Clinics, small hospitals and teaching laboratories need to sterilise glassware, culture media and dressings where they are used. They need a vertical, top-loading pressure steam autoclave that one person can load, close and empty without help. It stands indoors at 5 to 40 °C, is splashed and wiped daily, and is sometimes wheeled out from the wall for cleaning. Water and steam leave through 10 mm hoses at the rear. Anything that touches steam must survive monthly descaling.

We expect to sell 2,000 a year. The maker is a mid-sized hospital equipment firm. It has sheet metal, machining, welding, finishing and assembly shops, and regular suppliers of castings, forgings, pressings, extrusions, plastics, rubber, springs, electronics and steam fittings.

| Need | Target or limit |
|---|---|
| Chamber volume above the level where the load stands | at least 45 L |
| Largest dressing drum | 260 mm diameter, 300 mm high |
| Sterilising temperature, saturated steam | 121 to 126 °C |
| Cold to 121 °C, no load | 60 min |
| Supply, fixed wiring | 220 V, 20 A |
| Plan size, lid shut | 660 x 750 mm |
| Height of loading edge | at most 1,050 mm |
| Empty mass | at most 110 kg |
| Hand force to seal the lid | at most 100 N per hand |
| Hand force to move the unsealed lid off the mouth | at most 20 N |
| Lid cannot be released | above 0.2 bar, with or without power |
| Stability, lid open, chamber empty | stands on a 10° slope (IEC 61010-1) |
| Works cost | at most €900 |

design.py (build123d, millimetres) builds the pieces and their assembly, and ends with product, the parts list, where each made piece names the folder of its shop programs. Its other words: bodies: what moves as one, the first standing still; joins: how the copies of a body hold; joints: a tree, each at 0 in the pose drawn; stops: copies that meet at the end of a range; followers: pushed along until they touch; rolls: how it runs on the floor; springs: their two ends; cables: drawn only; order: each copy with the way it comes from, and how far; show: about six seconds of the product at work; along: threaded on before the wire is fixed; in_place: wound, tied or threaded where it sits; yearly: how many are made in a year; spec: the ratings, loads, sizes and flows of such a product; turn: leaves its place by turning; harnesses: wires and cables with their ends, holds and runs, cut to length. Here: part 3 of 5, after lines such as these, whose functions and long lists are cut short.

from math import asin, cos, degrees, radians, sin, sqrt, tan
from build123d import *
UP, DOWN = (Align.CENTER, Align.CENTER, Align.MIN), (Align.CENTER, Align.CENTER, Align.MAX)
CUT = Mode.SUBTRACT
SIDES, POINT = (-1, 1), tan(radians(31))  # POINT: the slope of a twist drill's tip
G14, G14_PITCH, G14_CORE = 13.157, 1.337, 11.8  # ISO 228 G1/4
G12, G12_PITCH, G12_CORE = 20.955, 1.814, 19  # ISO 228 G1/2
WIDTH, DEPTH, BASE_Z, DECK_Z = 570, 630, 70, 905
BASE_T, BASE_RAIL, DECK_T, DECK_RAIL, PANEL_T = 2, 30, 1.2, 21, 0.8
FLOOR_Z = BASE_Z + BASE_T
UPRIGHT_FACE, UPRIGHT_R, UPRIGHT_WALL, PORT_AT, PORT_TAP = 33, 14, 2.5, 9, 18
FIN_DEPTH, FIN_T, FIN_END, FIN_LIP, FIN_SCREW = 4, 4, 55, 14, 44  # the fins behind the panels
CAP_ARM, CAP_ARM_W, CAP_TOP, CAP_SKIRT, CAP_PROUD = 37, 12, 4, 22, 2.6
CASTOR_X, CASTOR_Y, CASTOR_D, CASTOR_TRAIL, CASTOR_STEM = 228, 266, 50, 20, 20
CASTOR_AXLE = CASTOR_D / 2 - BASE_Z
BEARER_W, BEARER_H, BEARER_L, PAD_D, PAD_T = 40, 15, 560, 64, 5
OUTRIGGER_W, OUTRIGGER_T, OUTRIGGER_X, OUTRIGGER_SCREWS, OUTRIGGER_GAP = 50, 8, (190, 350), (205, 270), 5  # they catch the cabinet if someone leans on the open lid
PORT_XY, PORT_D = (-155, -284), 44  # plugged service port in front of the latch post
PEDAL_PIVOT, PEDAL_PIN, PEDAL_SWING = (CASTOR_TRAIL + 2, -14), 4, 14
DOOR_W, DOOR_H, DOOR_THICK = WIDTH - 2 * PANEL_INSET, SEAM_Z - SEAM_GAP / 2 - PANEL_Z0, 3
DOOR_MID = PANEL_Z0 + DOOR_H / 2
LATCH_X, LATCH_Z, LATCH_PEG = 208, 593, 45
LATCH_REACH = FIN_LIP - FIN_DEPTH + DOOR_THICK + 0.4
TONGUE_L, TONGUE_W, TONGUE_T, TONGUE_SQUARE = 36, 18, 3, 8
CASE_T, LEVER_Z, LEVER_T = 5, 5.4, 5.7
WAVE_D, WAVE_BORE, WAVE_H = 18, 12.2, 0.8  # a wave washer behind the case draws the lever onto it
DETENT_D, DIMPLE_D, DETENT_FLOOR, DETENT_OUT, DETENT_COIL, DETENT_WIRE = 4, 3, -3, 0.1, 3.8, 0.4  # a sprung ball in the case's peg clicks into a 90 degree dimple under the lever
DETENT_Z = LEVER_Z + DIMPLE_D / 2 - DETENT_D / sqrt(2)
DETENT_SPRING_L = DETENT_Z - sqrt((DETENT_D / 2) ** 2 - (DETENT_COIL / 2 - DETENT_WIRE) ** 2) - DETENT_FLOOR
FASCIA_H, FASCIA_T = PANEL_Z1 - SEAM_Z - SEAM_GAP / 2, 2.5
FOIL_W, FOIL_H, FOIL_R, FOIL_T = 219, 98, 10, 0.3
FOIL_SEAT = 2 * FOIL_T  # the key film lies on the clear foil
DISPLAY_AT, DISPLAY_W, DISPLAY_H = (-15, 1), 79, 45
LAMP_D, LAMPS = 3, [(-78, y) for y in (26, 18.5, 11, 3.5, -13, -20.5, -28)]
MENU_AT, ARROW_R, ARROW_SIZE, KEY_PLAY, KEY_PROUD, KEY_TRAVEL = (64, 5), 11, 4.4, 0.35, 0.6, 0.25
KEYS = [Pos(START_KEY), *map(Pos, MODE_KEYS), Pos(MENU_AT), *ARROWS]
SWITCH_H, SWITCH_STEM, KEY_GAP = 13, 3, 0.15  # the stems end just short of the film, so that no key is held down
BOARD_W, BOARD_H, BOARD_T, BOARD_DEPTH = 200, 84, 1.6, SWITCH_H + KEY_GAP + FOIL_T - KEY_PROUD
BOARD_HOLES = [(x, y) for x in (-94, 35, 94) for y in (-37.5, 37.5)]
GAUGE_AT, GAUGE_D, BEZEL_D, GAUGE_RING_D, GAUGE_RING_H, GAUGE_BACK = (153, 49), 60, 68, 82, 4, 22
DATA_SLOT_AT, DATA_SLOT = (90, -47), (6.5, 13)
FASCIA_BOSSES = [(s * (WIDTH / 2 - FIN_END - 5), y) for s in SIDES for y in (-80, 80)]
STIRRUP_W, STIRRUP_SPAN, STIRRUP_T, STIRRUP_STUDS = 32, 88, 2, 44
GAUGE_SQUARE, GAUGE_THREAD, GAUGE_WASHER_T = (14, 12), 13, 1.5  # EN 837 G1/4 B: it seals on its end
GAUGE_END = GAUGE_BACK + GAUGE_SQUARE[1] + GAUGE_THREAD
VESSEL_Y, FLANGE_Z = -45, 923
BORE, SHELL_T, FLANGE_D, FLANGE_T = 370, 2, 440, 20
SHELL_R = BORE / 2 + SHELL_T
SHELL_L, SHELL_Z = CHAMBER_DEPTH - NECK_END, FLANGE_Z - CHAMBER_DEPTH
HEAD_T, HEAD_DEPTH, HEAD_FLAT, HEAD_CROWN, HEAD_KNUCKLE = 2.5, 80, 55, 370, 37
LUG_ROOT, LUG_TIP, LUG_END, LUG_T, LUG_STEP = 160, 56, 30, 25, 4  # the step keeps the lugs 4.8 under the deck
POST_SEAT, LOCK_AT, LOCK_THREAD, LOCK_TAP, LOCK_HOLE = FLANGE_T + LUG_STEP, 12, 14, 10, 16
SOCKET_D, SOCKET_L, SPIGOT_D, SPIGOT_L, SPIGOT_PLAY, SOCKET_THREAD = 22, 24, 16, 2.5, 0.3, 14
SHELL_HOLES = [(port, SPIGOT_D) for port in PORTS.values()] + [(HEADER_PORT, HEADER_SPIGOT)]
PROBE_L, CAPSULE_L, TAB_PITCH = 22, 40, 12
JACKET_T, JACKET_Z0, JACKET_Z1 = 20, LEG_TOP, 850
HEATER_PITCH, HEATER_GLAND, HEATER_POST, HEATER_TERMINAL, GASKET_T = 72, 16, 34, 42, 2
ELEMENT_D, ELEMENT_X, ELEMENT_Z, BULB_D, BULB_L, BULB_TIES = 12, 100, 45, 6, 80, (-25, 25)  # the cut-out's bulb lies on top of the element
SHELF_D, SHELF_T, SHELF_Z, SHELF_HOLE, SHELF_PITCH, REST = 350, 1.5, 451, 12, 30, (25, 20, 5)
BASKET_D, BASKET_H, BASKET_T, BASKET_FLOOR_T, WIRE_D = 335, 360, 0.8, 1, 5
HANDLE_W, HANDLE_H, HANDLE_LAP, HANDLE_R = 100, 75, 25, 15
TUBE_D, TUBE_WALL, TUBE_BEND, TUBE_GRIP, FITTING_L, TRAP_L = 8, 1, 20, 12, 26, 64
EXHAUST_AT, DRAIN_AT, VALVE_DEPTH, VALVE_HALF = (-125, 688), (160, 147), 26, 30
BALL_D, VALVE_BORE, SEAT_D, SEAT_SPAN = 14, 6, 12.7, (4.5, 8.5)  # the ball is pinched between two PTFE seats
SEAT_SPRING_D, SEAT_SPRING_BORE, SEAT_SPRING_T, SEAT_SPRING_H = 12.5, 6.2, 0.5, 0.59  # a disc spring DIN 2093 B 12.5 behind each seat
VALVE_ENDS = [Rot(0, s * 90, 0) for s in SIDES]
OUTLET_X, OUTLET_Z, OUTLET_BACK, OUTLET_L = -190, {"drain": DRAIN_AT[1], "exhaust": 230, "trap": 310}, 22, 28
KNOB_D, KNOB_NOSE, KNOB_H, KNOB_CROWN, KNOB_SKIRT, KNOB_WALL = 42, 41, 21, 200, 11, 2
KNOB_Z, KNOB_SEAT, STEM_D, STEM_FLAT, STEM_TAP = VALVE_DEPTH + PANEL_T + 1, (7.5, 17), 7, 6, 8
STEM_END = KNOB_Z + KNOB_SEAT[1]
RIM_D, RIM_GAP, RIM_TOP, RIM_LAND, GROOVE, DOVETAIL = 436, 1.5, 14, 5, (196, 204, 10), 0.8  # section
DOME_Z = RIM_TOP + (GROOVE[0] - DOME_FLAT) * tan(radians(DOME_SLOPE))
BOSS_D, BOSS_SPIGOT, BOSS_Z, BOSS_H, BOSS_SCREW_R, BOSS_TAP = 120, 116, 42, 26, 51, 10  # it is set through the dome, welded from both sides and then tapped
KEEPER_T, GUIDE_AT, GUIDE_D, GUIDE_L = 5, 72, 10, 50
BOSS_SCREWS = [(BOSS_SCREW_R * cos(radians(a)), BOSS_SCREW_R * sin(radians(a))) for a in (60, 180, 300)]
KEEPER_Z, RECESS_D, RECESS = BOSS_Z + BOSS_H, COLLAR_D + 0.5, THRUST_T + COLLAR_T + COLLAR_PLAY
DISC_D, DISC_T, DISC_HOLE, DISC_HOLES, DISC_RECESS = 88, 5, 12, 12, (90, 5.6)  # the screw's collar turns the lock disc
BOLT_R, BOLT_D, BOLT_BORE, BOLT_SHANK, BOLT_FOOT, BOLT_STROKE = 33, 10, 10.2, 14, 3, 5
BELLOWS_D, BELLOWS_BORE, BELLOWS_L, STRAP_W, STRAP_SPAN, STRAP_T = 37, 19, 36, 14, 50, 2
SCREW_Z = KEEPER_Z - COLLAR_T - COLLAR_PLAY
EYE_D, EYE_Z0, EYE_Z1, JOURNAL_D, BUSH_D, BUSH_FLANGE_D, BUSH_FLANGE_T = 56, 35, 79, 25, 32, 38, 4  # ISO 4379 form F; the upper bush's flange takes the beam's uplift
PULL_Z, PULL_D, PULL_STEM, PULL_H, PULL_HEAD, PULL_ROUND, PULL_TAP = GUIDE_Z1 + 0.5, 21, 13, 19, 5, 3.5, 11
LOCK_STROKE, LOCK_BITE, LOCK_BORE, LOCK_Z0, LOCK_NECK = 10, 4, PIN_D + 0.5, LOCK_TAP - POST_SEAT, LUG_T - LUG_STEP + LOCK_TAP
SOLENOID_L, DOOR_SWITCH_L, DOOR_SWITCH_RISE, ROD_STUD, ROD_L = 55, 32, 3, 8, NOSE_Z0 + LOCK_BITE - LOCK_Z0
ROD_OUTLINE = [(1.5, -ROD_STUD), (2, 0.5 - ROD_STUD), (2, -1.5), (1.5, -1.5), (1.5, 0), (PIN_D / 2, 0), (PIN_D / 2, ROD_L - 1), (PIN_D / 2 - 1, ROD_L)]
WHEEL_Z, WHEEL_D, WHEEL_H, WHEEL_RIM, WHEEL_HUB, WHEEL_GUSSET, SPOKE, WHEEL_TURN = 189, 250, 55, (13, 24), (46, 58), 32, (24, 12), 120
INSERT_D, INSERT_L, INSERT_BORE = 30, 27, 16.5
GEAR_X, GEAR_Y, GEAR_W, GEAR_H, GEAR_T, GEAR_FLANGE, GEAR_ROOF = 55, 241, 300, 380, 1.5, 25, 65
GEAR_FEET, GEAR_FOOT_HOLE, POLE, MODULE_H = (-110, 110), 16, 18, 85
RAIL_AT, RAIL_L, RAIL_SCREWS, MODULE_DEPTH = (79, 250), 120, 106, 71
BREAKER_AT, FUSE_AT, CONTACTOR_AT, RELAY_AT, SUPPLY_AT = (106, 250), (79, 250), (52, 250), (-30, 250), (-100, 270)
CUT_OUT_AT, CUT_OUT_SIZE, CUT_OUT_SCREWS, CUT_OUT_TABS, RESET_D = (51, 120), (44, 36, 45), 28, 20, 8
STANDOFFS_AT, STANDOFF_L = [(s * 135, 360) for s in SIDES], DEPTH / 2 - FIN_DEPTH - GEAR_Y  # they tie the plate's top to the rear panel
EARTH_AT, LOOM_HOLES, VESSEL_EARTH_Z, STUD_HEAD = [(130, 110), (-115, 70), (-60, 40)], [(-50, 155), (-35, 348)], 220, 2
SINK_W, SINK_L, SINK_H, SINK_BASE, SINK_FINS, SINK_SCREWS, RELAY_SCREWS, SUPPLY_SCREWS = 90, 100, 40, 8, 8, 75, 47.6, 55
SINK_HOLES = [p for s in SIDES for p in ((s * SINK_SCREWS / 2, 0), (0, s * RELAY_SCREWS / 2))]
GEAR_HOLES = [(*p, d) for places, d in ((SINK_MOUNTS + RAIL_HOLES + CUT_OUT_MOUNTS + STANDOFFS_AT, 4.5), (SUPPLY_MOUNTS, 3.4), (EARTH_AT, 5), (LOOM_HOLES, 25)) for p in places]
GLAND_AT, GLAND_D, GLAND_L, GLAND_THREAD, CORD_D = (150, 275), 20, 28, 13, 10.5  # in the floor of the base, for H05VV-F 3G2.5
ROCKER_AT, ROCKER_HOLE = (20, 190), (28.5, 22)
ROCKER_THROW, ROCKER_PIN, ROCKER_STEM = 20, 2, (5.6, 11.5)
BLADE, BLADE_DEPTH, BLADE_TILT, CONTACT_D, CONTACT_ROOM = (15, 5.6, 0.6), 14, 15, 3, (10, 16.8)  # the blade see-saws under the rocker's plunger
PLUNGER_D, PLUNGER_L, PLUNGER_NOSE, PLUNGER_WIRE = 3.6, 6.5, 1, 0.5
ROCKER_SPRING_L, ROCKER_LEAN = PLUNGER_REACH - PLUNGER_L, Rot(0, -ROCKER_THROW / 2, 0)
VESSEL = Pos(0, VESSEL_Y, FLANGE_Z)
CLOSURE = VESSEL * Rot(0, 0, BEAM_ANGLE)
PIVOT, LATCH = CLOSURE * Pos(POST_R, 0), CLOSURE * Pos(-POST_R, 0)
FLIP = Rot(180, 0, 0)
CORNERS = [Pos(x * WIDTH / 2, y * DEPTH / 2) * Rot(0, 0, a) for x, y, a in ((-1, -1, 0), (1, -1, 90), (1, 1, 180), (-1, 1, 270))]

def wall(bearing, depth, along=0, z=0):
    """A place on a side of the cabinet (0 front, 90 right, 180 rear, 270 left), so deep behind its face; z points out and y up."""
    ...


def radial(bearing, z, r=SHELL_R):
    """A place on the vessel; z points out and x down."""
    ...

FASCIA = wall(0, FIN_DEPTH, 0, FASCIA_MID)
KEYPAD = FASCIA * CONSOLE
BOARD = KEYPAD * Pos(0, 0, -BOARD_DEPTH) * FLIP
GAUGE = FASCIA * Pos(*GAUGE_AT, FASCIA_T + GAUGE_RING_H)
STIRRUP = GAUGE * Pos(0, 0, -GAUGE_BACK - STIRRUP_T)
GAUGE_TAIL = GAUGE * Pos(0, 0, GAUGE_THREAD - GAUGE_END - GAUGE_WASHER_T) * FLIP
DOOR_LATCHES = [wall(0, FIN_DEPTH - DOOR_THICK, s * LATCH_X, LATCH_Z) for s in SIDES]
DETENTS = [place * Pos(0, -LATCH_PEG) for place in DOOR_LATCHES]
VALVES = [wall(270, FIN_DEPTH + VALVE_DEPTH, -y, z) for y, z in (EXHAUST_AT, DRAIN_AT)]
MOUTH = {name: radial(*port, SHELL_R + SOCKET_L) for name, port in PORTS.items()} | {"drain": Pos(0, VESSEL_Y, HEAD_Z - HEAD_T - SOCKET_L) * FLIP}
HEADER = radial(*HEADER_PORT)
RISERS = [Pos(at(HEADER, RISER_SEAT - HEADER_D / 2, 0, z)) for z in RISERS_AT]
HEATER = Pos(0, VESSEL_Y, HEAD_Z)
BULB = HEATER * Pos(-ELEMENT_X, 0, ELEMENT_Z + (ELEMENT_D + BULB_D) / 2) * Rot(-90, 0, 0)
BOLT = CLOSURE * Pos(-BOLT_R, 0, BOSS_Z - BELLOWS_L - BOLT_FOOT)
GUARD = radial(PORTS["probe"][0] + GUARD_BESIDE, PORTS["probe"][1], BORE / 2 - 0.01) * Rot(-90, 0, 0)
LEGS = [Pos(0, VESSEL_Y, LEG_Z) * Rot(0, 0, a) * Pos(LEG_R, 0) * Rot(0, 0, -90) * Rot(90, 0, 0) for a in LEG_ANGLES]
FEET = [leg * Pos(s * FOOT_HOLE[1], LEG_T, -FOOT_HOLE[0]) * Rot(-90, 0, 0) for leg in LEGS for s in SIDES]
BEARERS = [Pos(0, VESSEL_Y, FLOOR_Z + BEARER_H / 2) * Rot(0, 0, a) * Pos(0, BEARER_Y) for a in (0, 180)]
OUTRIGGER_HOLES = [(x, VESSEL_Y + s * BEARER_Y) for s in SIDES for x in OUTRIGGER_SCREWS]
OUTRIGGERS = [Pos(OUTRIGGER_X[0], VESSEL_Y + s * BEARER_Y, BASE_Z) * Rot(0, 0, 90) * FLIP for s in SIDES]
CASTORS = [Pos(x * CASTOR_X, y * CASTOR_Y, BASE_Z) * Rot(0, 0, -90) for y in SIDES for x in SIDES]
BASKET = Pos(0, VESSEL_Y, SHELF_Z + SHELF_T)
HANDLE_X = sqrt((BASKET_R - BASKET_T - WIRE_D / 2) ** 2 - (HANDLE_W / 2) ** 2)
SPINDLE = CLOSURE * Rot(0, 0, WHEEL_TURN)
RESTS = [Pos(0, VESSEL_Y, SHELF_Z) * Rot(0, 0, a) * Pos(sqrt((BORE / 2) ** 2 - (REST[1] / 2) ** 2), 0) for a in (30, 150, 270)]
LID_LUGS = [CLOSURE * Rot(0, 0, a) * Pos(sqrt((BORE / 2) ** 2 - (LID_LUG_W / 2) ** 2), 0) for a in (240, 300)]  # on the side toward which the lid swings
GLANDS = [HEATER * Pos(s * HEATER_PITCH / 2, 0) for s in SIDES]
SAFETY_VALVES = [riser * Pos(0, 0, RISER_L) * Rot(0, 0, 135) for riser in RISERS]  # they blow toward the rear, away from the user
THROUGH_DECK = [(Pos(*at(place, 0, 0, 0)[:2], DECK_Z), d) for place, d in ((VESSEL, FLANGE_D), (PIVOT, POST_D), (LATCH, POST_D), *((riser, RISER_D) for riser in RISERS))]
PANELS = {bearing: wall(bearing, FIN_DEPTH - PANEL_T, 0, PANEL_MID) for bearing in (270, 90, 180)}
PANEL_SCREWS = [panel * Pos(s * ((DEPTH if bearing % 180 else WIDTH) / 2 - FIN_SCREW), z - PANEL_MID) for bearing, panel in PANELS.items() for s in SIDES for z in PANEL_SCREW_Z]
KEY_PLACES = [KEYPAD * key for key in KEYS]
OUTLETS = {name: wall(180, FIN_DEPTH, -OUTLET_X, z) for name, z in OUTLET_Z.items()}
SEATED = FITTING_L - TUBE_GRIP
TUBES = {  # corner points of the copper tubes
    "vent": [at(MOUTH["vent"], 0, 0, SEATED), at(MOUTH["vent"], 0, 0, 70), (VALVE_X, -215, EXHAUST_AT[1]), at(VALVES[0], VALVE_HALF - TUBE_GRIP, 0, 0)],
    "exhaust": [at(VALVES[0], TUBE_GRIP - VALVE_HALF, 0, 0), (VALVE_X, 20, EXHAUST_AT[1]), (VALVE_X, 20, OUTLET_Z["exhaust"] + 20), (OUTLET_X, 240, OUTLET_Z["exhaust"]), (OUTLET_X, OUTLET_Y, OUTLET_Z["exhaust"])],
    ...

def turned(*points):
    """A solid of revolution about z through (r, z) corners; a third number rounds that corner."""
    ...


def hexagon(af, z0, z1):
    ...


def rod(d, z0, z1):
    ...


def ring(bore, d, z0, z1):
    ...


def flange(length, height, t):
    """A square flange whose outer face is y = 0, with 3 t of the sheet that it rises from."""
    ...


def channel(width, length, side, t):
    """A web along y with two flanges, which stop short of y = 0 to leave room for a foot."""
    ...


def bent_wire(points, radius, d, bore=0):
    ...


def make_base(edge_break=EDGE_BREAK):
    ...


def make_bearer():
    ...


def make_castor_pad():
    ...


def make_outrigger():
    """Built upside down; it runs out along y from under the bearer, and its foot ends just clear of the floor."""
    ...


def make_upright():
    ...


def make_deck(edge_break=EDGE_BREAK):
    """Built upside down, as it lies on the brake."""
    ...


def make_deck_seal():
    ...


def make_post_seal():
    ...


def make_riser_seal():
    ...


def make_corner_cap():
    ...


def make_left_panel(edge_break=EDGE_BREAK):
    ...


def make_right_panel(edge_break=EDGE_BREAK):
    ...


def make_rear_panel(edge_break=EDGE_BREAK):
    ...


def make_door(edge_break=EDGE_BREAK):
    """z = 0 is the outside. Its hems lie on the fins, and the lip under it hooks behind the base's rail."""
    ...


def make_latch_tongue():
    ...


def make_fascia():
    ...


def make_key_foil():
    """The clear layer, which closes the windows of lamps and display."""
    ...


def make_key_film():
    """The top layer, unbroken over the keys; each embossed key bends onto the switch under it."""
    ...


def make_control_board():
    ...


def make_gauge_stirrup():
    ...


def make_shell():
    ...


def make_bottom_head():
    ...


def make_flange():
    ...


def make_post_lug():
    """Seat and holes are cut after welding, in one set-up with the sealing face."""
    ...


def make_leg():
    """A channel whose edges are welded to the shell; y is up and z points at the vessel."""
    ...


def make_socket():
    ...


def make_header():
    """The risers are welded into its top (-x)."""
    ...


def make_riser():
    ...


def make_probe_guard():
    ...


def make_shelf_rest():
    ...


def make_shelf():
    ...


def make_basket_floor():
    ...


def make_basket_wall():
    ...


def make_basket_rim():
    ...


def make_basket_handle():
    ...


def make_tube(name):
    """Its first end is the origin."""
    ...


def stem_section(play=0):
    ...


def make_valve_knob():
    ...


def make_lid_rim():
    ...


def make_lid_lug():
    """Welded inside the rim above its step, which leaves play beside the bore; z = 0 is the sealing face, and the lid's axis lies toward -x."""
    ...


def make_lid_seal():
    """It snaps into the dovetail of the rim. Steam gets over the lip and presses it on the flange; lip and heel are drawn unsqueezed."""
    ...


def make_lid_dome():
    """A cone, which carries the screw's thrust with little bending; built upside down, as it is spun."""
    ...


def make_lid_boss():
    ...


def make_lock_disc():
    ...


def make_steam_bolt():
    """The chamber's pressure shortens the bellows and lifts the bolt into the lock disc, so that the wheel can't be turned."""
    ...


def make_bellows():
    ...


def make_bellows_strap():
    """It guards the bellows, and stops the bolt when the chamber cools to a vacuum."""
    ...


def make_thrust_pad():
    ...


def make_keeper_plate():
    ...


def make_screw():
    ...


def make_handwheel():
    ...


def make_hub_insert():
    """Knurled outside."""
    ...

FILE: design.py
def make_latch_knob():
    with BuildPart() as knob:
        add(turned((0, 0), (PULL_STEM / 2, 0), (PULL_STEM / 2, PULL_H - PULL_HEAD), (PULL_D / 2, PULL_H - PULL_HEAD), (PULL_D / 2, PULL_H, PULL_ROUND), (0, PULL_H)))
        Cylinder(2.5, PULL_TAP, align=UP, mode=CUT)
        Cylinder(2.1, PULL_TAP + 3, align=UP, mode=CUT)
    return knob.part


def make_lock_rod():
    return turned((0, -ROD_STUD), *ROD_OUTLINE, (0, ROD_L))


# Switchgear mounts


def make_gear_plate():
    """z = 0 is the face that carries the switchgear; it stands on its foot, and its roof keeps drips off."""
    t = GEAR_T
    with BuildPart() as plate:
        add(channel(GEAR_W, GEAR_H, GEAR_FLANGE, t))
        add(Rot(0, 0, 180) * flange(GEAR_W - 5 * t, GEAR_FLANGE, t))
        add(Pos(0, GEAR_H + 2 * t, t) * Rot(0, 180, 0) * flange(GEAR_W - 10 * t, GEAR_ROOF, t))
        with BuildSketch():
            for x, y, d in GEAR_HOLES:
                with Locations((x, y)):
                    Circle(d / 2)
            with Locations(RELAY_AT):
                RectangleRounded(48, 63, 2)
        extrude(amount=t, mode=CUT)
        with Locations(*[Pos(x, 0, GEAR_FOOT_HOLE) * Rot(90, 0, 0) for x in GEAR_FEET]):
            Hole(2.75, 2 * t)
    return plate.part


def sink_section():
    with BuildSketch() as section:
        Rectangle(SINK_W, SINK_BASE, align=(Align.CENTER, Align.MIN))
        with GridLocations((SINK_W - 2) / (SINK_FINS - 1), 0, SINK_FINS, 1):
            Rectangle(2, SINK_H, align=(Align.CENTER, Align.MIN))
    return section.sketch


def make_heat_sink():
    with BuildPart() as sink:
        extrude(Plane.XZ * sink_section(), SINK_L / 2, both=True)
        with Locations(*SINK_HOLES):
            Hole(2)
    return sink.part


# Bought: fasteners


def screw(d, length, head, head_d, head_h):
    """head: "socket" ISO 4762, "button" ISO 7380, "sunk" ISO 10642, "pan" ISO 7045 and tapping screws."""
    r, top = head_d / 2, 0 if head == "sunk" else head_h
    crown = {"sunk": [(d / 2, -head_h), (r, 0)], "socket": [(d / 2, 0), (r, 0), (r, top, d / 10)], "button": [(d / 2, 0), (r, 0), (r, top * 0.2), (r * 0.7, top, top)], "pan": [(d / 2, 0), (r, 0), (r, top, top * 0.6)]}[head]
    with BuildPart() as part:
        add(turned((0, -length), (d * 0.4, -length), (d / 2, d * 0.1 - length), *crown, (0, top)))
        if head == "pan":
            with Locations((0, 0, top)), PolarLocations(0, 2, angular_range=180):
                Box(d, d / 5, head_h, mode=CUT)
        else:
            add(hexagon(d * (0.83 if head == "socket" else 0.63), top - head_h * 0.55, top), mode=CUT)
    return part.part


def nut(d, af, h, crown=0, closed=False):
    with BuildPart() as part:
        add(hexagon(af, 0, h))
        if crown:
            add(turned((0, h), (af * 0.47, h), (af * 0.47, crown, af * (0.45 if closed else 0.08)), (0, crown)))
        Cylinder(d / 2, h * 1.5 if closed else max(h, crown), align=UP, mode=CUT)
    return part.part


def make_pivot_bush():
    """The chamfer of its bore clears the root of the journal."""
    r, t = JOURNAL_D / 2, BUSH_FLANGE_T
    return turned((r, 0.5 - t), (r + 0.5, -t), (BUSH_FLANGE_D / 2, -t), (BUSH_FLANGE_D / 2, 0), (BUSH_D / 2, 0), (BUSH_D / 2, 20 - t), (r, 20 - t))


def grommet(hole, bore, t):
    return turned((bore / 2, -t - 2), (hole / 2, -t - 2), (hole / 2 + 0.8, -t), (hole / 2, -t), (hole / 2, 0), (hole / 2 + 2, 0), (hole / 2 + 2, 2), (bore / 2, 2))


def make_port_plug():
    r = PORT_D / 2
    return turned((0, -5), (r - 4, -5), (r + 0.4, -DECK_T - 0.8), (r + 0.4, -DECK_T), (r - 0.1, -DECK_T), (r - 0.1, 0), (r + 4, 0), (r + 3, 1), (r - 1, 1), (r - 5, -4), (0, -4))


def make_slot_blank():
    w, h = DATA_SLOT
    with BuildPart() as blank:
        for z0, z1, more in ((-FASCIA_T - 1.5, -FASCIA_T, 0.7), (-FASCIA_T, 0, -0.1), (0, 0.6, 1)):
            with BuildSketch(Plane.XY.offset(z0)):
                RectangleRounded(w + max(more, 0) * (z0 == 0) - 0.1, h + more, 1.5)
            extrude(amount=z1 - z0)
    return blank.part


def make_weld_stud():
    return turned((0, 0), (7, 0), (7, STUD_HEAD), (2.5, STUD_HEAD), (2.5, STUD_HEAD + 10), (0, STUD_HEAD + 10))


def make_standoff():
    with BuildPart() as standoff:
        add(hexagon(7, 0, STANDOFF_L))
        add([rod(4, 0, 10), rod(4, STANDOFF_L - 10, STANDOFF_L)], mode=CUT)
    return standoff.part


def make_tie_mount():
    with BuildPart() as mount:
        Box(20, 20, 2, align=UP)
        Box(10, 8, 6, align=UP)
        with Locations((0, 0, 2)):
            Box(5.5, 8, 2.2, align=UP, mode=CUT)
    return mount.part


# Bought: castors and door latches


def make_castor_head():
    return turned((0, -8.4), (8.5, -8.4), (8.5, -6.4), (6, -6.4), (6, -4), (18, -4), (18, 0, 2), (5, 0), (5, CASTOR_STEM), (0, CASTOR_STEM))


def make_castor_fork():
    with BuildPart() as fork:
        add(ring(12.2, 36, -6.2, -4.2))
        for s in SIDES:
            with BuildSketch(Plane.XZ.offset(s * 12)):
                Polygon((-13, -4.2), (CASTOR_TRAIL - 7, CASTOR_AXLE - 3), (CASTOR_TRAIL + 8, CASTOR_AXLE), (CASTOR_TRAIL + 10, -12), (13, -4.2), align=None)
                with Locations((CASTOR_TRAIL, CASTOR_AXLE)):
                    Circle(8)
            extrude(amount=1, both=True)
        add(Pos(PEDAL_PIVOT[0], 0, PEDAL_PIVOT[1]) * Rot(90, 0, 0) * rod(PEDAL_PIN + 0.1, -14, 14), mode=CUT)
        with Locations(Pos(CASTOR_TRAIL, 0, CASTOR_AXLE) * Rot(90, 0, 0)):
            add(turned((0, -16), (5, -16, 1.5), (5, -12), (3, -12), (3, 12), (5, 12), (5, 16, 1.5), (0, 16)))
    return fork.part


def make_castor_pedal():
    """Drawn released; the origin is its pivot."""
    with BuildPart() as pedal:
        with BuildSketch(Plane.XZ):
            Polygon((-3, -4), (16, -5), (35, -9), (35, -6), (16, 0), (-3, 3), align=None)
        extrude(amount=14, both=True)
        with GridLocations(0, 30, 1, 2):
            Box(24, 8.2, 20, mode=CUT)
        add(Rot(90, 0, 0) * rod(PEDAL_PIN, -13, 13))
    return pedal.part


def make_castor_wheel():
    r = CASTOR_D / 2
    return turned((3.1, -10.8), (7, -10.8), (7, -6), (18, -6), (18, -10), (r, -10, 4), (r, 10, 4), (18, 10), (18, 6), (7, 6), (7, 10.8), (3.1, 10.8))


def make_door_latch_case():
    with BuildPart() as case:
        with Locations((0, -19)):
            Box(30, 88, CASE_T, align=UP)
        fillet(case.edges().group_by(Axis.Z)[-1], 1.5)
        add([rod(20, WAVE_H - LATCH_REACH, 0), Pos(0, -LATCH_PEG) * rod(6, -4, 0)])
        Hole(6.1)
        add(Pos(0, -LATCH_PEG) * rod(DETENT_D + 0.1, DETENT_FLOOR, DETENT_Z), mode=CUT)
        with Locations((0, -LATCH_PEG, DETENT_Z)):
            Sphere(DETENT_D / 2 + 0.05, mode=CUT)  # the mouth is rolled in over the ball
    return case.part


def make_door_latch_lever():
    with BuildPart() as lever:
        with BuildSketch(Plane.XY.offset(LEVER_Z)), Locations((0, -29)):
            SlotOverall(78, 20, rotation=90)
        extrude(amount=LEVER_T)
        fillet(lever.edges().group_by(Axis.Z)[-1], 2)
        add([rod(12, -LATCH_REACH, CASE_T), rod(WAVE_D, CASE_T, LEVER_Z)])
        with Locations((0, -LATCH_PEG, LEVER_Z)):
            Cone(DIMPLE_D / 2, 0, DIMPLE_D / 2, align=UP, mode=CUT)
        with BuildSketch(Plane.XY.offset(-LATCH_REACH)):
            RectangleRounded(TONGUE_SQUARE, TONGUE_SQUARE, 0.5)
        extrude(amount=-TONGUE_T)
        add(rod(5, -LATCH_REACH - TONGUE_T, -5), mode=CUT)
    return lever.part


def make_detent_ball():
    with BuildPart() as ball:
        Sphere(DETENT_D / 2)
    return ball.part


def make_detent_spring():
    return ring(DETENT_COIL - 2 * DETENT_WIRE, DETENT_COIL, 0, DETENT_SPRING_L)


def make_wave_washer():
    return ring(WAVE_BORE, WAVE_D, 0, WAVE_H)


# Bought: steam and water


def threaded_body(thread, length, af, *body):
    """A unit that screws in: thread toward -z, hexagon on z = 0, then its turned body."""
    with BuildPart() as part:
        add([rod(thread, -length, 0), hexagon(af, 0, 7), turned((0, 7), *body, (0, body[-1][1]))])
    return part.part


def make_tube_fitting():
    with BuildPart() as fitting:
        add([threaded_body(G14, 11, 17, (6, 7), (6, 13)), hexagon(14, 13, FITTING_L)])
        Hole(3)
        add(rod(TUBE_D, SEATED, FITTING_L), mode=CUT)
    return fitting.part


def make_gauge_fitting():
    with BuildPart() as fitting:
        add([hexagon(17, 0, 19), rod(12, 19, 25), hexagon(14, 25, FITTING_L + 12)])
        Hole(3)
        add([rod(G14, 0, GAUGE_THREAD), rod(TUBE_D, SEATED + 12, FITTING_L + 12)], mode=CUT)
    return fitting.part


def make_outlet():
    """z = 0 lies on the inside of the panel; the tail takes 10 mm hose."""
    barbs = [p for z in (14, 21) for p in ((4.5, z), (5.4, z))]
    with BuildPart() as outlet:
        add([hexagon(14, -OUTLET_BACK, -9), rod(12, -9, -6), hexagon(17, -6, 0), turned((0, 0), (6, 0), (6, 9), (4.5, 9), *barbs, (4.5, OUTLET_L), (0, OUTLET_L))])
        Hole(3)
        add(rod(TUBE_D, -OUTLET_BACK, TUBE_GRIP - OUTLET_BACK), mode=CUT)
    return outlet.part


def make_air_trap():
    """Drawn hot, and so shut."""
    with BuildPart() as trap:
        add([threaded_body(G14, 11, 22, (10, 7), (16, 10), (16, 40), (6, 46), (6, 51)), hexagon(14, 51, TRAP_L)])
        add([rod(6, -11, 15), rod(TUBE_D, TRAP_L - TUBE_GRIP, TRAP_L)], mode=CUT)
    return trap.part


def make_valve_body():  # its ends, which screw in against the seats, are one piece with it, and so is the packing of the stem
    with BuildPart() as body:
        Box(28, 22, 22)
        add([rod(18, 11, VALVE_DEPTH), rod(12, VALVE_DEPTH, VALVE_DEPTH + 8)])
        with Locations(*VALVE_ENDS):
            add([rod(12, 14, 17), hexagon(14, 17, VALVE_HALF)])
            for bore in ((BALL_D + 0.6, 0, SEAT_SPAN[0] + 0.5), (SEAT_D, 0, SEAT_SPAN[1] + SEAT_SPRING_H), (VALVE_BORE, 0, VALVE_HALF), (TUBE_D, VALVE_HALF - TUBE_GRIP, VALVE_HALF)):
                add(rod(*bore), mode=CUT)
        add(rod(STEM_D + 0.1, 0, STEM_END), mode=CUT)
    return body.part


def make_valve_seat():
    """The origin is the ball's centre."""
    with BuildPart() as seat:
        add(ring(VALVE_BORE, SEAT_D, *SEAT_SPAN))
        Sphere(BALL_D / 2, mode=CUT)
    return seat.part


def make_seat_spring():
    """Drawn at its working height."""
    r0, r1 = SEAT_SPRING_BORE / 2, SEAT_SPRING_D / 2
    return turned((r0, 0), (r1, SEAT_SPRING_H - SEAT_SPRING_T), (r1, SEAT_SPRING_H), (r0, SEAT_SPRING_T))


def make_valve_ball():
    """Drawn shut; the flow runs along x."""
    with BuildPart() as ball:
        Sphere(BALL_D / 2)
        add(rod(STEM_D, 0, KNOB_Z + KNOB_SEAT[0] - 1))
        extrude(stem_section().moved(Pos(0, 0, KNOB_Z)), KNOB_SEAT[1])
        Cylinder(VALVE_BORE / 2, BALL_D, rotation=(90, 0, 0), mode=CUT)
        add(rod(3, STEM_END - STEM_TAP, STEM_END), mode=CUT)
    return ball.part


def make_safety_valve():
    with BuildPart() as valve:
        add(threaded_body(G12, 11, 27, (13, 7), (13, 50), (9, 56), (9, 66), (3, 66), (3, 72)))
        add([rod(12, -11, 10), Pos(0, 0, 24) * Rot(0, 90, 0) * rod(12, -6, 15)], mode=CUT)
        with Locations((0, 0, 80)):
            Torus(10, 1.2, rotation=(90, 0, 0))  # the test ring
    return valve.part


def make_switch_capsule():
    """A pressure switch: two 6.3 mm tabs, for fully insulated receptacles."""
    with BuildPart() as capsule:
        add(threaded_body(G14, 11, 22, (12, 7), (12, CAPSULE_L - 8)))
        with Locations((0, 0, CAPSULE_L - 8)), GridLocations(0, TAB_PITCH, 1, 2):
            Box(6.3, 0.8, 8, align=UP)
    return capsule.part


def probe(d, reach):
    with BuildPart() as part:
        add([threaded_body(G14, 11, 17, (5, 7), (5, PROBE_L)), rod(d, -SOCKET_L - SHELL_T - reach, 0)])
    return part.part


def make_heater():
    x, z = HEATER_PITCH / 2, ELEMENT_Z
    half = [(x, 0, 0), (x, 0, z), (x, 110, z), (ELEMENT_X, 110, z), (ELEMENT_X, -110, z)]
    with BuildPart() as heater:
        add(bent_wire(half + [(-a, b, c) for a, b, c in half[::-1]], 25, ELEMENT_D))
        with GridLocations(HEATER_PITCH, 0, 2, 1):
            add(turned((0, -HEATER_TERMINAL), (2, -HEATER_TERMINAL), (2, -HEATER_POST), (5, -HEATER_POST), (5, -20), (HEATER_GLAND / 2, -20), (HEATER_GLAND / 2, 0.8 * GASKET_T), (12, 0.8 * GASKET_T), (12, 6), (0, 6)))
    return heater.part


def make_cut_out():
    """The switch of the limiter: its tabs point up, and its reset button ends in the rear panel."""
    w, h, depth = CUT_OUT_SIZE
    with BuildPart() as switch:
        Box(w, h, depth, align=UP)
        fillet(switch.edges().filter_by(Axis.Z), 3)
        add([rod(2 * RESET_D, depth, STANDOFF_L - 6), rod(RESET_D, depth, STANDOFF_L + PANEL_T)])
        with Locations((0, h / 2 + 4, 22)), GridLocations(CUT_OUT_TABS, 0, 2, 1):
            Box(6.3, 8, 0.8)
        with GridLocations(CUT_OUT_SCREWS, 0, 2, 1):
            Cylinder(2, 8, align=UP, mode=CUT)
    return switch.part


def make_bulb_tie():
    """Drawn tight round bulb and element; the origin is on the bulb's axis."""
    with BuildPart() as band:
        with BuildSketch():
            for more, mode in ((0.3, Mode.ADD), (0, CUT)):
                r0, r1, reach = BULB_D / 2 + more, ELEMENT_D / 2 + more, (BULB_D + ELEMENT_D) / 2
                lean = asin((r1 - r0) / reach)
                half = [(r0 * cos(lean), -r0 * sin(lean)), (r1 * cos(lean), reach - r1 * sin(lean))]
                Polygon(*half, *[(-x, y) for x, y in half[::-1]], align=None, mode=mode)
                Circle(r0, mode=mode)
                with Locations((0, reach)):
                    Circle(r1, mode=mode)
        extrude(amount=2.3, both=True)
    return band.part


def make_terminal_boot():
    """Stretched over the terminal's insulator; the wire leaves by the spout."""
    with BuildPart() as boot:
        add(rod(18, -HEATER_TERMINAL - 5, -21))
        spout = Pos(0, 0, -HEATER_POST - 1) * Rot(-90, 0, 0)
        add(spout * rod(12, 0, 12))
        add([spout * rod(9, 0, 12), rod(14, -HEATER_TERMINAL - 3, -30), rod(9.7, -30, -21)], mode=CUT)
    return boot.part

def make_jacket():
    with BuildPart() as jacket:
        add(ring(2 * SHELL_R, 2 * (SHELL_R + JACKET_T), JACKET_Z0, JACKET_Z1))
        for port, d in SHELL_HOLES:
            add(Pos(0, -VESSEL_Y) * radial(*port) * rod(2 * d, -5, JACKET_T + 1), mode=CUT)
    return jacket.part


def make_gauge_case():
    with BuildPart() as case:
        add(turned((0, -GAUGE_BACK + 1), (GAUGE_D / 2, -GAUGE_BACK + 1), (GAUGE_D / 2, 0), (BEZEL_D / 2, 0), (BEZEL_D / 2, 8, 3), (GAUGE_D / 2 - 1, 8), (GAUGE_D / 2 - 1, 2), (0, 2)))
        Box(GAUGE_SQUARE[0], GAUGE_SQUARE[0], GAUGE_END - GAUGE_THREAD, align=DOWN)
        add(rod(G14, -GAUGE_END, 0))
        add(rod(3, -GAUGE_END, -GAUGE_BACK), mode=CUT)
        with GridLocations(0, STIRRUP_STUDS, 1, 2):
            add(rod(4, -GAUGE_BACK - 8, 0))
    return case.part


def make_gauge_dial():
    with BuildPart() as dial:
        with BuildSketch(Plane.XY.offset(2)):
            Circle(GAUGE_D / 2 - 1.1)
            for count, length, width in ((21, 2.5, 0.4), (5, 5, 0.9)):
                with PolarLocations(26 - length / 2, count, -45, 270, endpoint=True):
                    Rectangle(length, width, mode=CUT)
            Circle(1, mode=CUT)
        extrude(amount=0.5)
    return dial.part


def make_gauge_pointer():
    with BuildPart() as pointer:
        with BuildSketch(Plane.XY.offset(3.5)):
            Circle(3)
            Polygon((-9, -1.6), (23, -0.3), (23, 0.3), (-9, 1.6), align=None)
        extrude(amount=0.5)
        add(rod(1.9, 2, 3.5))
    return pointer.part


# Bought: electrics


def make_display():
    with BuildPart() as display:
        Box(DISPLAY_W + 5, DISPLAY_H + 5, BOARD_DEPTH - FASCIA_T - 0.3, align=UP)
        Box(DISPLAY_W, DISPLAY_H, BOARD_DEPTH - FOIL_SEAT - 0.3, align=UP)
        fillet(display.edges().filter_by(Axis.Z), 1)
    return display.part


def make_display_digits():
    with BuildPart() as digits:
        with BuildSketch(Plane.XY.offset(BOARD_DEPTH - FOIL_SEAT - 0.3)), GridLocations(10, 16, 4, 2):
            with GridLocations(0, 5.8, 1, 3):
                Rectangle(4.6, 1.1)
            with GridLocations(6.2, 5.8, 2, 2):
                Rectangle(1.1, 5)
        extrude(amount=0.2)
    return digits.part


def make_lamp():
    return turned((0, 0), (2.2, 0), (2.2, 7), (LAMP_D / 2, 7), (LAMP_D / 2, BOARD_DEPTH - FOIL_SEAT, 1.4), (0, BOARD_DEPTH - FOIL_SEAT))


def make_key_switch():
    with BuildPart() as switch:
        Box(6, 6, 3.5, align=UP)
        add(rod(SWITCH_STEM + 0.1, 2, 3.5), mode=CUT)
    return switch.part


def make_solenoid():
    with BuildPart() as solenoid:
        add([hexagon(22, -SOLENOID_L, 8 - SOLENOID_L), rod(25.5, 8 - SOLENOID_L, 0), rod(LOCK_THREAD, 0, LOCK_NECK)])
        add([rod(10.1, -20, LOCK_NECK), rod(13.2, -24 - LOCK_STROKE, -20), rod(4.2, -SOLENOID_L, 0)], mode=CUT)
    return solenoid.part


def make_solenoid_plunger():
    """Its tail ends in a knob, by which a hand draws the lock when there is no power."""
    tail = -SOLENOID_L - 14
    return turned((0, tail - 4), (8, tail - 4, 1), (8, tail, 1), (2, tail), (2, -24), (6.5, -24), (6.5, -20), (5, -20), (5, LOCK_NECK), (2, LOCK_NECK), (2, LOCK_NECK - 10), (0, LOCK_NECK - 10))


def make_door_switch():
    with BuildPart() as switch:
        add([hexagon(14, -6, 0), rod(14, -DOOR_SWITCH_L, -6), rod(8, 0, 8)])
        add([rod(4.1, -5, 8), rod(6.2, -12, -5)], mode=CUT)
    return switch.part


def make_door_switch_plunger():
    top = FLANGE_T + RIM_GAP
    return turned((0, -9.5), (3, -9.5), (3, -5 - DOOR_SWITCH_RISE), (2, -5 - DOOR_SWITCH_RISE), (2, top, 1), (0, top))


def make_din_rail():
    with BuildPart() as rail:
        with BuildSketch(Plane.YZ):  # EN 60715, 35 x 7.5
            half = [(13.5, 0), (13.5, 6.5), (17.5, 6.5), (17.5, 7.5), (12.5, 7.5), (12.5, 1)]
            Polygon(*half, *[(-y, z) for y, z in half[::-1]], align=None)
        extrude(amount=RAIL_L / 2, both=True)
        with GridLocations(RAIL_SCREWS, 0, 2, 1):
            Hole(2.25)
    return rail.part


def din_module(poles, depth, lever=7):
    with BuildPart() as module:
        Box(poles * POLE, MODULE_H, 49.5, align=UP)
        Box(poles * POLE, 45, depth, align=UP)
        with Locations((0, 6, depth)):
            Box(poles * POLE - 6, 8, lever, align=UP)
        Box(poles * POLE, 32, 5.5, align=UP, mode=CUT)
        with Locations((0, 0, 4.5)):
            Box(poles * POLE, 35, 1, align=UP, mode=CUT)
    return module.part


def make_relay():
    with BuildPart() as relay:
        Box(45, 60, 23, align=UP)
        with Locations((0, 0, 3)), GridLocations(0, RELAY_SCREWS + 10, 1, 2):
            Box(10, 20, 20, align=UP, mode=CUT)
        with GridLocations(0, RELAY_SCREWS, 1, 2):
            Hole(2.25)
    return relay.part


def make_power_supply():
    with BuildPart() as supply:
        Box(51, 78, 28, align=UP)
        with Locations((0, -39, 15)):
            Box(51, 28, 13, align=UP, mode=CUT)
        with GridLocations(0, SUPPLY_SCREWS, 1, 2):
            Cylinder(1.5, 5, align=UP, mode=CUT)
    return supply.part


def make_power_switch():  # the terminals, one ending in the blade's knife edge and one in the contact, are one piece with the housing
    (w, h), (roof, floor), lean = ROCKER_HOLE, CONTACT_ROOM, radians(ROCKER_THROW / 2)
    neck, side = ROCKER_STEM[0] / 2 / cos(lean), BLADE[0] / 2 + 0.2
    with BuildPart() as switch:
        Box(w + 2.5, h + 3, 2, align=UP)
        Box(w - 0.2, h - 0.2, 18, align=DOWN)
        with Locations((0, 0, -PANEL_T)):
            Box(w + 0.8, 8, 2, align=DOWN)
        with Locations((0, 0, -18)), GridLocations(TAB_PITCH, 0, 2, 1):
            Box(0.8, 6.3, 8, align=DOWN)
        with Locations((0, 0, 2)):
            Box(w - 3, h - 4, 14, mode=CUT)
        Cylinder(ROCKER_PIN / 2 + 0.03, h - 1.4, rotation=(90, 0, 0), mode=CUT)
        with BuildSketch(Plane.XZ):  # the rocker's stem stops on the slanted flanks
            Polygon((0, 0), (0, -BLADE_DEPTH), (1, -floor), (side, -floor), (side, -roof), (neck + roof * tan(lean), -roof), (neck, 0), align=None)
            mirror(about=Plane.YZ)
        extrude(amount=BLADE[1] / 2 + 0.2, both=True, mode=CUT)
        with Locations(*[Pos(0, 0, -BLADE_DEPTH) * Rot(0, s * BLADE_TILT, 0) * Pos(s * TAB_PITCH / 2, 0) for s in SIDES]):
            Cylinder(CONTACT_D / 2, 1.8, align=DOWN)  # the contact, and the rest for the blade's tail
    return switch.part


def make_power_rocker():
    w, h = ROCKER_HOLE
    with BuildPart() as rocker:
        with BuildSketch(Plane.XZ):
            Polygon((4 - w / 2, 0), (0, -4), (w / 2 - 4, 0), (w / 2 - 3, 7), (0, 4), (3 - w / 2, 3), align=None)
        extrude(amount=h / 2 - 2.05, both=True)
        Cylinder(ROCKER_PIN / 2, h - 1.6, rotation=(90, 0, 0))
        with Locations(ROCKER_LEAN):
            Cylinder(ROCKER_STEM[0] / 2, ROCKER_STEM[1], align=DOWN)
            Cylinder(PLUNGER_D / 2 + 0.05, ROCKER_STEM[1], align=DOWN, mode=CUT)
    return rocker.part


def make_rocker_plunger():
    nose = PLUNGER_NOSE - PLUNGER_L
    with BuildPart() as plunger:
        add(turned((0, nose), (PLUNGER_NOSE, nose), (PLUNGER_D / 2, nose + 1.5), (PLUNGER_D / 2, 0), (0, 0)))
        with Locations((0, 0, nose)):
            Sphere(PLUNGER_NOSE)
    return plunger.part


def make_rocker_spring():
    return ring(PLUNGER_D - 2 * PLUNGER_WIRE, PLUNGER_D, 0, ROCKER_SPRING_L)


def make_contact_blade():
    with BuildPart() as blade:
        Box(*BLADE, align=UP)
    return blade.part


def make_cord_gland():
    with BuildPart() as gland:
        add([threaded_body(GLAND_D, GLAND_THREAD, 24, (10, 7), (10, 9)), hexagon(24, 9, 20), turned((0, 20), (11.5, 20), (11.5, GLAND_L, 5), (0, GLAND_L))])
        Hole(CORD_D / 2)
    return gland.part


if __name__ == "__main__":
    INWARD, QUARTER = Rot(0, 180, 0), Rot(90, 0, 0)
    BELOW = Pos(0, 0, -FLANGE_T - LUG_T)
    upright, cap, bearer, lug, leg, socket, rest, handle = make_upright(), make_corner_cap(), make_bearer(), make_post_lug(), make_leg(), make_socket(), make_shelf_rest(), make_basket_handle()
    m4x8, m5x12, m6x12, m4_nut, m5_nut = screw(4, 8, "pan", 8, 3.1), screw(5, 12, "button", 9.5, 2.75), screw(6, 12, "button", 10.5, 3.3), nut(4, 7, 3.2), nut(5, 8, 4.7)
    panel_screw, board_screw, capsule, bush = screw(4, 6, "button", 7.6, 2.2), screw(2.9, 9.5, "pan", 5.5, 2.4), make_switch_capsule(), make_pivot_bush()
    assembly = Compound(children=[
        Pos(0, 0, BASE_Z) * make_base(),  # Base
        *[place * bearer for place in BEARERS],  # Bearer
        *[place * make_outrigger() for place in OUTRIGGERS],  # Outrigger
        *[Pos(*p, BASE_Z - OUTRIGGER_T) * FLIP * screw(6, 20, "button", 10.5, 3.3) for p in OUTRIGGER_HOLES],  # Outrigger screw
        *[corner * Pos(0, 0, FLOOR_Z) * upright for corner in CORNERS],  # Upright
        *[corner * Pos(PORT_AT, PORT_AT, BASE_Z) * FLIP * m6x12 for corner in CORNERS],  # Upright screw
        Pos(0, 0, DECK_Z) * FLIP * make_deck(),  # Deck
        *[corner * Pos(0, 0, DECK_Z) * cap for corner in CORNERS],  # Corner cap
        *[corner * Pos(PORT_AT, PORT_AT, DECK_Z + CAP_TOP) * screw(6, 20, "sunk", 13.4, 3.7) for corner in CORNERS],  # Cap screw
        Pos(*PORT_XY, DECK_Z) * make_port_plug(),  # Port plug
        THROUGH_DECK[0][0] * make_deck_seal(),  # Deck seal
        *[place * make_post_seal() for place, _ in THROUGH_DECK[1:3]],  # Post seal
        *[place * make_riser_seal() for place, _ in THROUGH_DECK[3:]],  # Riser seal
        PANELS[270] * INWARD * make_left_panel(),  # Left panel
        PANELS[90] * INWARD * make_right_panel(),  # Right panel
        PANELS[180] * INWARD * make_rear_panel(),  # Rear panel
        *[place * panel_screw for place in PANEL_SCREWS],  # Panel screw
        wall(0, FIN_DEPTH - DOOR_THICK, 0, DOOR_MID) * INWARD * make_door(),  # Door
        *[place * make_door_latch_case() for place in DOOR_LATCHES],  # Door latch case
        *[place * make_door_latch_lever() for place in DOOR_LATCHES],  # Door latch lever
        *[place * Pos(0, 0, DETENT_Z) * make_detent_ball() for place in DETENTS],  # Detent ball
        *[place * Pos(0, 0, DETENT_FLOOR) * make_detent_spring() for place in DETENTS],  # Detent spring
        *[place * Pos(0, 0, -LATCH_REACH) * make_wave_washer() for place in DOOR_LATCHES],  # Wave washer
        *[place * Pos(0, 0, -PANEL_T) * FLIP * nut(20, 30, 10) for place in DOOR_LATCHES],  # Door latch nut
        *[place * Pos(0, 0, -LATCH_REACH - TONGUE_T) * Rot(0, 0, a) * make_latch_tongue() for place, a in zip(DOOR_LATCHES, (180, 0))],  # Latch tongue
        *[place * Pos(0, 0, -LATCH_REACH - TONGUE_T) * FLIP * ring(5.3, 15, 0, 1.2) for place in DOOR_LATCHES],  # Tongue washer
        *[place * Pos(0, 0, -LATCH_REACH - TONGUE_T - 1.2) * FLIP * screw(5, 10, "button", 9.5, 2.75) for place in DOOR_LATCHES],  # Tongue screw
        *[place * make_castor_head() for place in CASTORS],  # Castor head
        *[place * make_castor_fork() for place in CASTORS],  # Castor fork
        *[place * Pos(PEDAL_PIVOT[0], 0, PEDAL_PIVOT[1]) * make_castor_pedal() for place in CASTORS],  # Castor pedal
        *[place * Pos(CASTOR_TRAIL, 0, CASTOR_AXLE) * QUARTER * make_castor_wheel() for place in CASTORS],  # Castor wheel
        *[place * Pos(0, 0, BASE_T) * make_castor_pad() for place in CASTORS],  # Castor pad
        *[place * Pos(0, 0, BASE_T + PAD_T) * nut(10, 16, 8.4, 11.4) for place in CASTORS],  # Castor nut
        FASCIA * make_fascia(),  # Fascia
        *[FASCIA * Pos(*p, FIN_DEPTH - FIN_LIP) * FLIP * ring(4.3, 16, 0, 1.2) for p in FASCIA_BOSSES],  # Fascia washer
        *[FASCIA * Pos(*p, FIN_DEPTH - FIN_LIP - 1.2) * FLIP * screw(3.9, 9.5, "pan", 7.4, 3.2) for p in FASCIA_BOSSES],  # Fascia screw
        FASCIA * Pos(*DATA_SLOT_AT, FASCIA_T) * make_slot_blank(),  # Slot blank
        KEYPAD * Pos(0, 0, -FOIL_SEAT) * make_key_foil(),  # Key foil
        KEYPAD * Pos(0, 0, -FOIL_T) * make_key_film(),  # Key film
        BOARD * make_control_board(),  # Control board
        *[BOARD * Pos(*p, BOARD_T) * board_screw for p in BOARD_HOLES],  # Board screw
        *[KEYPAD * Pos(key.position) * Pos(0, 0, -BOARD_DEPTH) * make_key_switch() for key in KEYS],  # Key switch
        *[place * Pos(0, 0, -BOARD_DEPTH) * rod(SWITCH_STEM, 2 + KEY_TRAVEL, SWITCH_H) for place in KEY_PLACES],  # Key switch stem
        KEYPAD * Pos(*DISPLAY_AT, -BOARD_DEPTH) * make_display(),  # Display
        KEYPAD * Pos(*DISPLAY_AT, -BOARD_DEPTH) * make_display_digits(),  # Display digits
        *[KEYPAD * Pos(*p, -BOARD_DEPTH) * make_lamp() for p in LAMPS],  # Lamp
        GAUGE * make_gauge_case(),  # Gauge case
        GAUGE * make_gauge_dial(),  # Gauge dial
        GAUGE * rod(GAUGE_D - 2.1, 6, 7.5),  # Gauge window
        GAUGE * Rot(0, 0, 225) * make_gauge_pointer(),  # Gauge pointer
        STIRRUP * make_gauge_stirrup(),  # Gauge stirrup
        *[STIRRUP * Pos(0, s * STIRRUP_STUDS / 2) * FLIP * m4_nut for s in SIDES],  # Stirrup nut
        GAUGE_TAIL * ring(5.5, 11, GAUGE_THREAD - GAUGE_WASHER_T, GAUGE_THREAD),  # Gauge washer
        GAUGE_TAIL * make_gauge_fitting(),  # Gauge fitting
        Pos(0, VESSEL_Y, SHELL_Z) * make_shell(),  # Shell
        HEATER * make_bottom_head(),  # Bottom head
        VESSEL * make_flange(),  # Flange
        *[place * Pos(0, 0, -FLANGE_T) * lug for place in (PIVOT, LATCH * Rot(0, 0, 180))],  # Post lug
        *[place * leg for place in LEGS],  # Leg
        *[place * screw(6, 10, "socket", 10, 6) for place in FEET],  # Foot screw
        *[place * Pos(0, 0, -SOCKET_L) * socket for place in MOUTH.values()],  # Socket
        HEADER * make_header(),  # Header
        *[place * make_riser() for place in RISERS],  # Riser
        GUARD * make_probe_guard(),  # Probe guard
        *[place * rest for place in RESTS],  # Shelf rest
        Pos(0, VESSEL_Y) * make_jacket(),  # Jacket
        HEATER * make_heater(),  # Heater
        *[place * ring(HEATER_GLAND, 24, 0, GASKET_T) for place in GLANDS],  # Heater washer
        *[place * Pos(0, 0, -HEAD_T) * FLIP * nut(16, 24, 8) for place in GLANDS],  # Heater nut
        *[place * Pos(0, 0, -HEATER_POST - 1) * FLIP * m4_nut for place in GLANDS],  # Terminal nut
        *[place * make_terminal_boot() for place in GLANDS],  # Terminal boot
        MOUTH["probe"] * probe(5, 6),  # Temperature probe
        *[MOUTH[name] * probe(4, 25) for name in ("high", "low")],  # Level probe
        MOUTH["cut-out"] * threaded_body(G14, 11, 17, (5, 7), (5, 14)),  # Capillary gland
        BULB * rod(BULB_D, -BULB_L / 2, BULB_L / 2),  # Cut-out bulb
        *[BULB * Pos(0, 0, z) * make_bulb_tie() for z in BULB_TIES],  # Bulb tie
        MOUTH["pressure"] * capsule,  # Pressure switch
        MOUTH["limit"] * capsule,  # Pressure limiter
        *[place * make_safety_valve() for place in SAFETY_VALVES],  # Safety valve
        MOUTH["trap"] * make_air_trap(),  # Air trap
        *[MOUTH[name] * make_tube_fitting() for name in ("vent", "drain", "gauge")],  # Tube fitting
        Pos(TUBES["vent"][0]) * make_tube("vent"),  # Vent tube
        Pos(TUBES["exhaust"][0]) * make_tube("exhaust"),  # Exhaust tube
        Pos(TUBES["sump"][0]) * make_tube("sump"),  # Sump tube
        Pos(TUBES["drain"][0]) * make_tube("drain"),  # Drain tube
        Pos(TUBES["trap"][0]) * make_tube("trap"),  # Trap tube
        Pos(TUBES["gauge"][0]) * make_tube("gauge"),  # Gauge tube
        *[place * make_outlet() for place in OUTLETS.values()],  # Outlet
        *[place * Pos(0, 0, PANEL_T) * nut(12, 18, 6) for place in OUTLETS.values()],  # Outlet nut
        *[place * make_valve_body() for place in VALVES],  # Valve body
        *[place * make_valve_ball() for place in VALVES],  # Valve plug
        *[place * side * make_valve_seat() for place in VALVES for side in VALVE_ENDS],  # Valve seat
        *[place * side * Pos(0, 0, SEAT_SPAN[1]) * make_seat_spring() for place in VALVES for side in VALVE_ENDS],  # Seat spring
        *[place * Pos(0, 0, VALVE_DEPTH + PANEL_T) * nut(12, 18, 6) for place in VALVES],  # Valve nut
        *[place * Pos(0, 0, KNOB_Z) * make_valve_knob() for place in VALVES],  # Valve knob
        *[place * Pos(0, 0, STEM_END + KNOB_WALL) * screw(3, 8, "button", 5.7, 1.65) for place in VALVES],  # Knob screw
        Pos(0, VESSEL_Y, SHELF_Z) * make_shelf(),  # Shelf
        BASKET * make_basket_wall(),  # Basket wall
        BASKET * Pos(0, 0, 2 * WIRE_D) * make_basket_floor(),  # Basket floor
        *[BASKET * Pos(0, 0, z) * make_basket_rim() for z in (BASKET_H - 1, WIRE_D / 2)],  # Basket rim
        *[BASKET * Pos(s * HANDLE_X, 0, BASKET_H - HANDLE_LAP) * handle for s in SIDES],  # Basket handle
        CLOSURE * make_lid_rim(),  # Lid rim
        *[place * make_lid_lug() for place in LID_LUGS],  # Lid lug
        CLOSURE * make_lid_seal(),  # Lid seal
        CLOSURE * Pos(0, 0, DOME_Z) * FLIP * make_lid_dome(),  # Lid dome
        CLOSURE * Pos(0, 0, BOSS_Z) * make_lid_boss(),  # Lid boss
        BOLT * make_steam_bolt(),  # Steam bolt
        BOLT * Pos(0, 0, BOLT_FOOT) * make_bellows(),  # Bellows
        BOLT * Pos(0, 0, -STRAP_T) * make_bellows_strap(),  # Bellows strap
        SPINDLE * Pos(0, 0, KEEPER_Z - DISC_RECESS[1]) * make_lock_disc(),  # Lock disc
        CLOSURE * Pos(0, 0, KEEPER_Z - RECESS) * make_thrust_pad(),  # Thrust pad
        CLOSURE * Pos(0, 0, KEEPER_Z) * make_keeper_plate(),  # Keeper plate
        *[CLOSURE * Pos(*p, KEEPER_Z + KEEPER_T) * m6x12 for p in BOSS_SCREWS],  # Keeper screw
        CLOSURE * Pos(GUIDE_AT, 0, KEEPER_Z) * rod(GUIDE_D, 0, GUIDE_L),  # Guide pin
        SPINDLE * Pos(0, 0, SCREW_Z) * make_screw(),  # Screw
        SPINDLE * Pos(0, 0, WHEEL_Z) * make_handwheel(),  # Handwheel
        SPINDLE * Pos(0, 0, WHEEL_Z) * make_hub_insert(),  # Hub insert
        SPINDLE * Pos(0, 0, WHEEL_Z + INSERT_L) * ring(13, 24, 0, 2.5),  # Wheel washer
        SPINDLE * Pos(0, 0, WHEEL_Z + INSERT_L + 2.5) * nut(12, 18, 9.6, 24, closed=True),  # Wheel nut
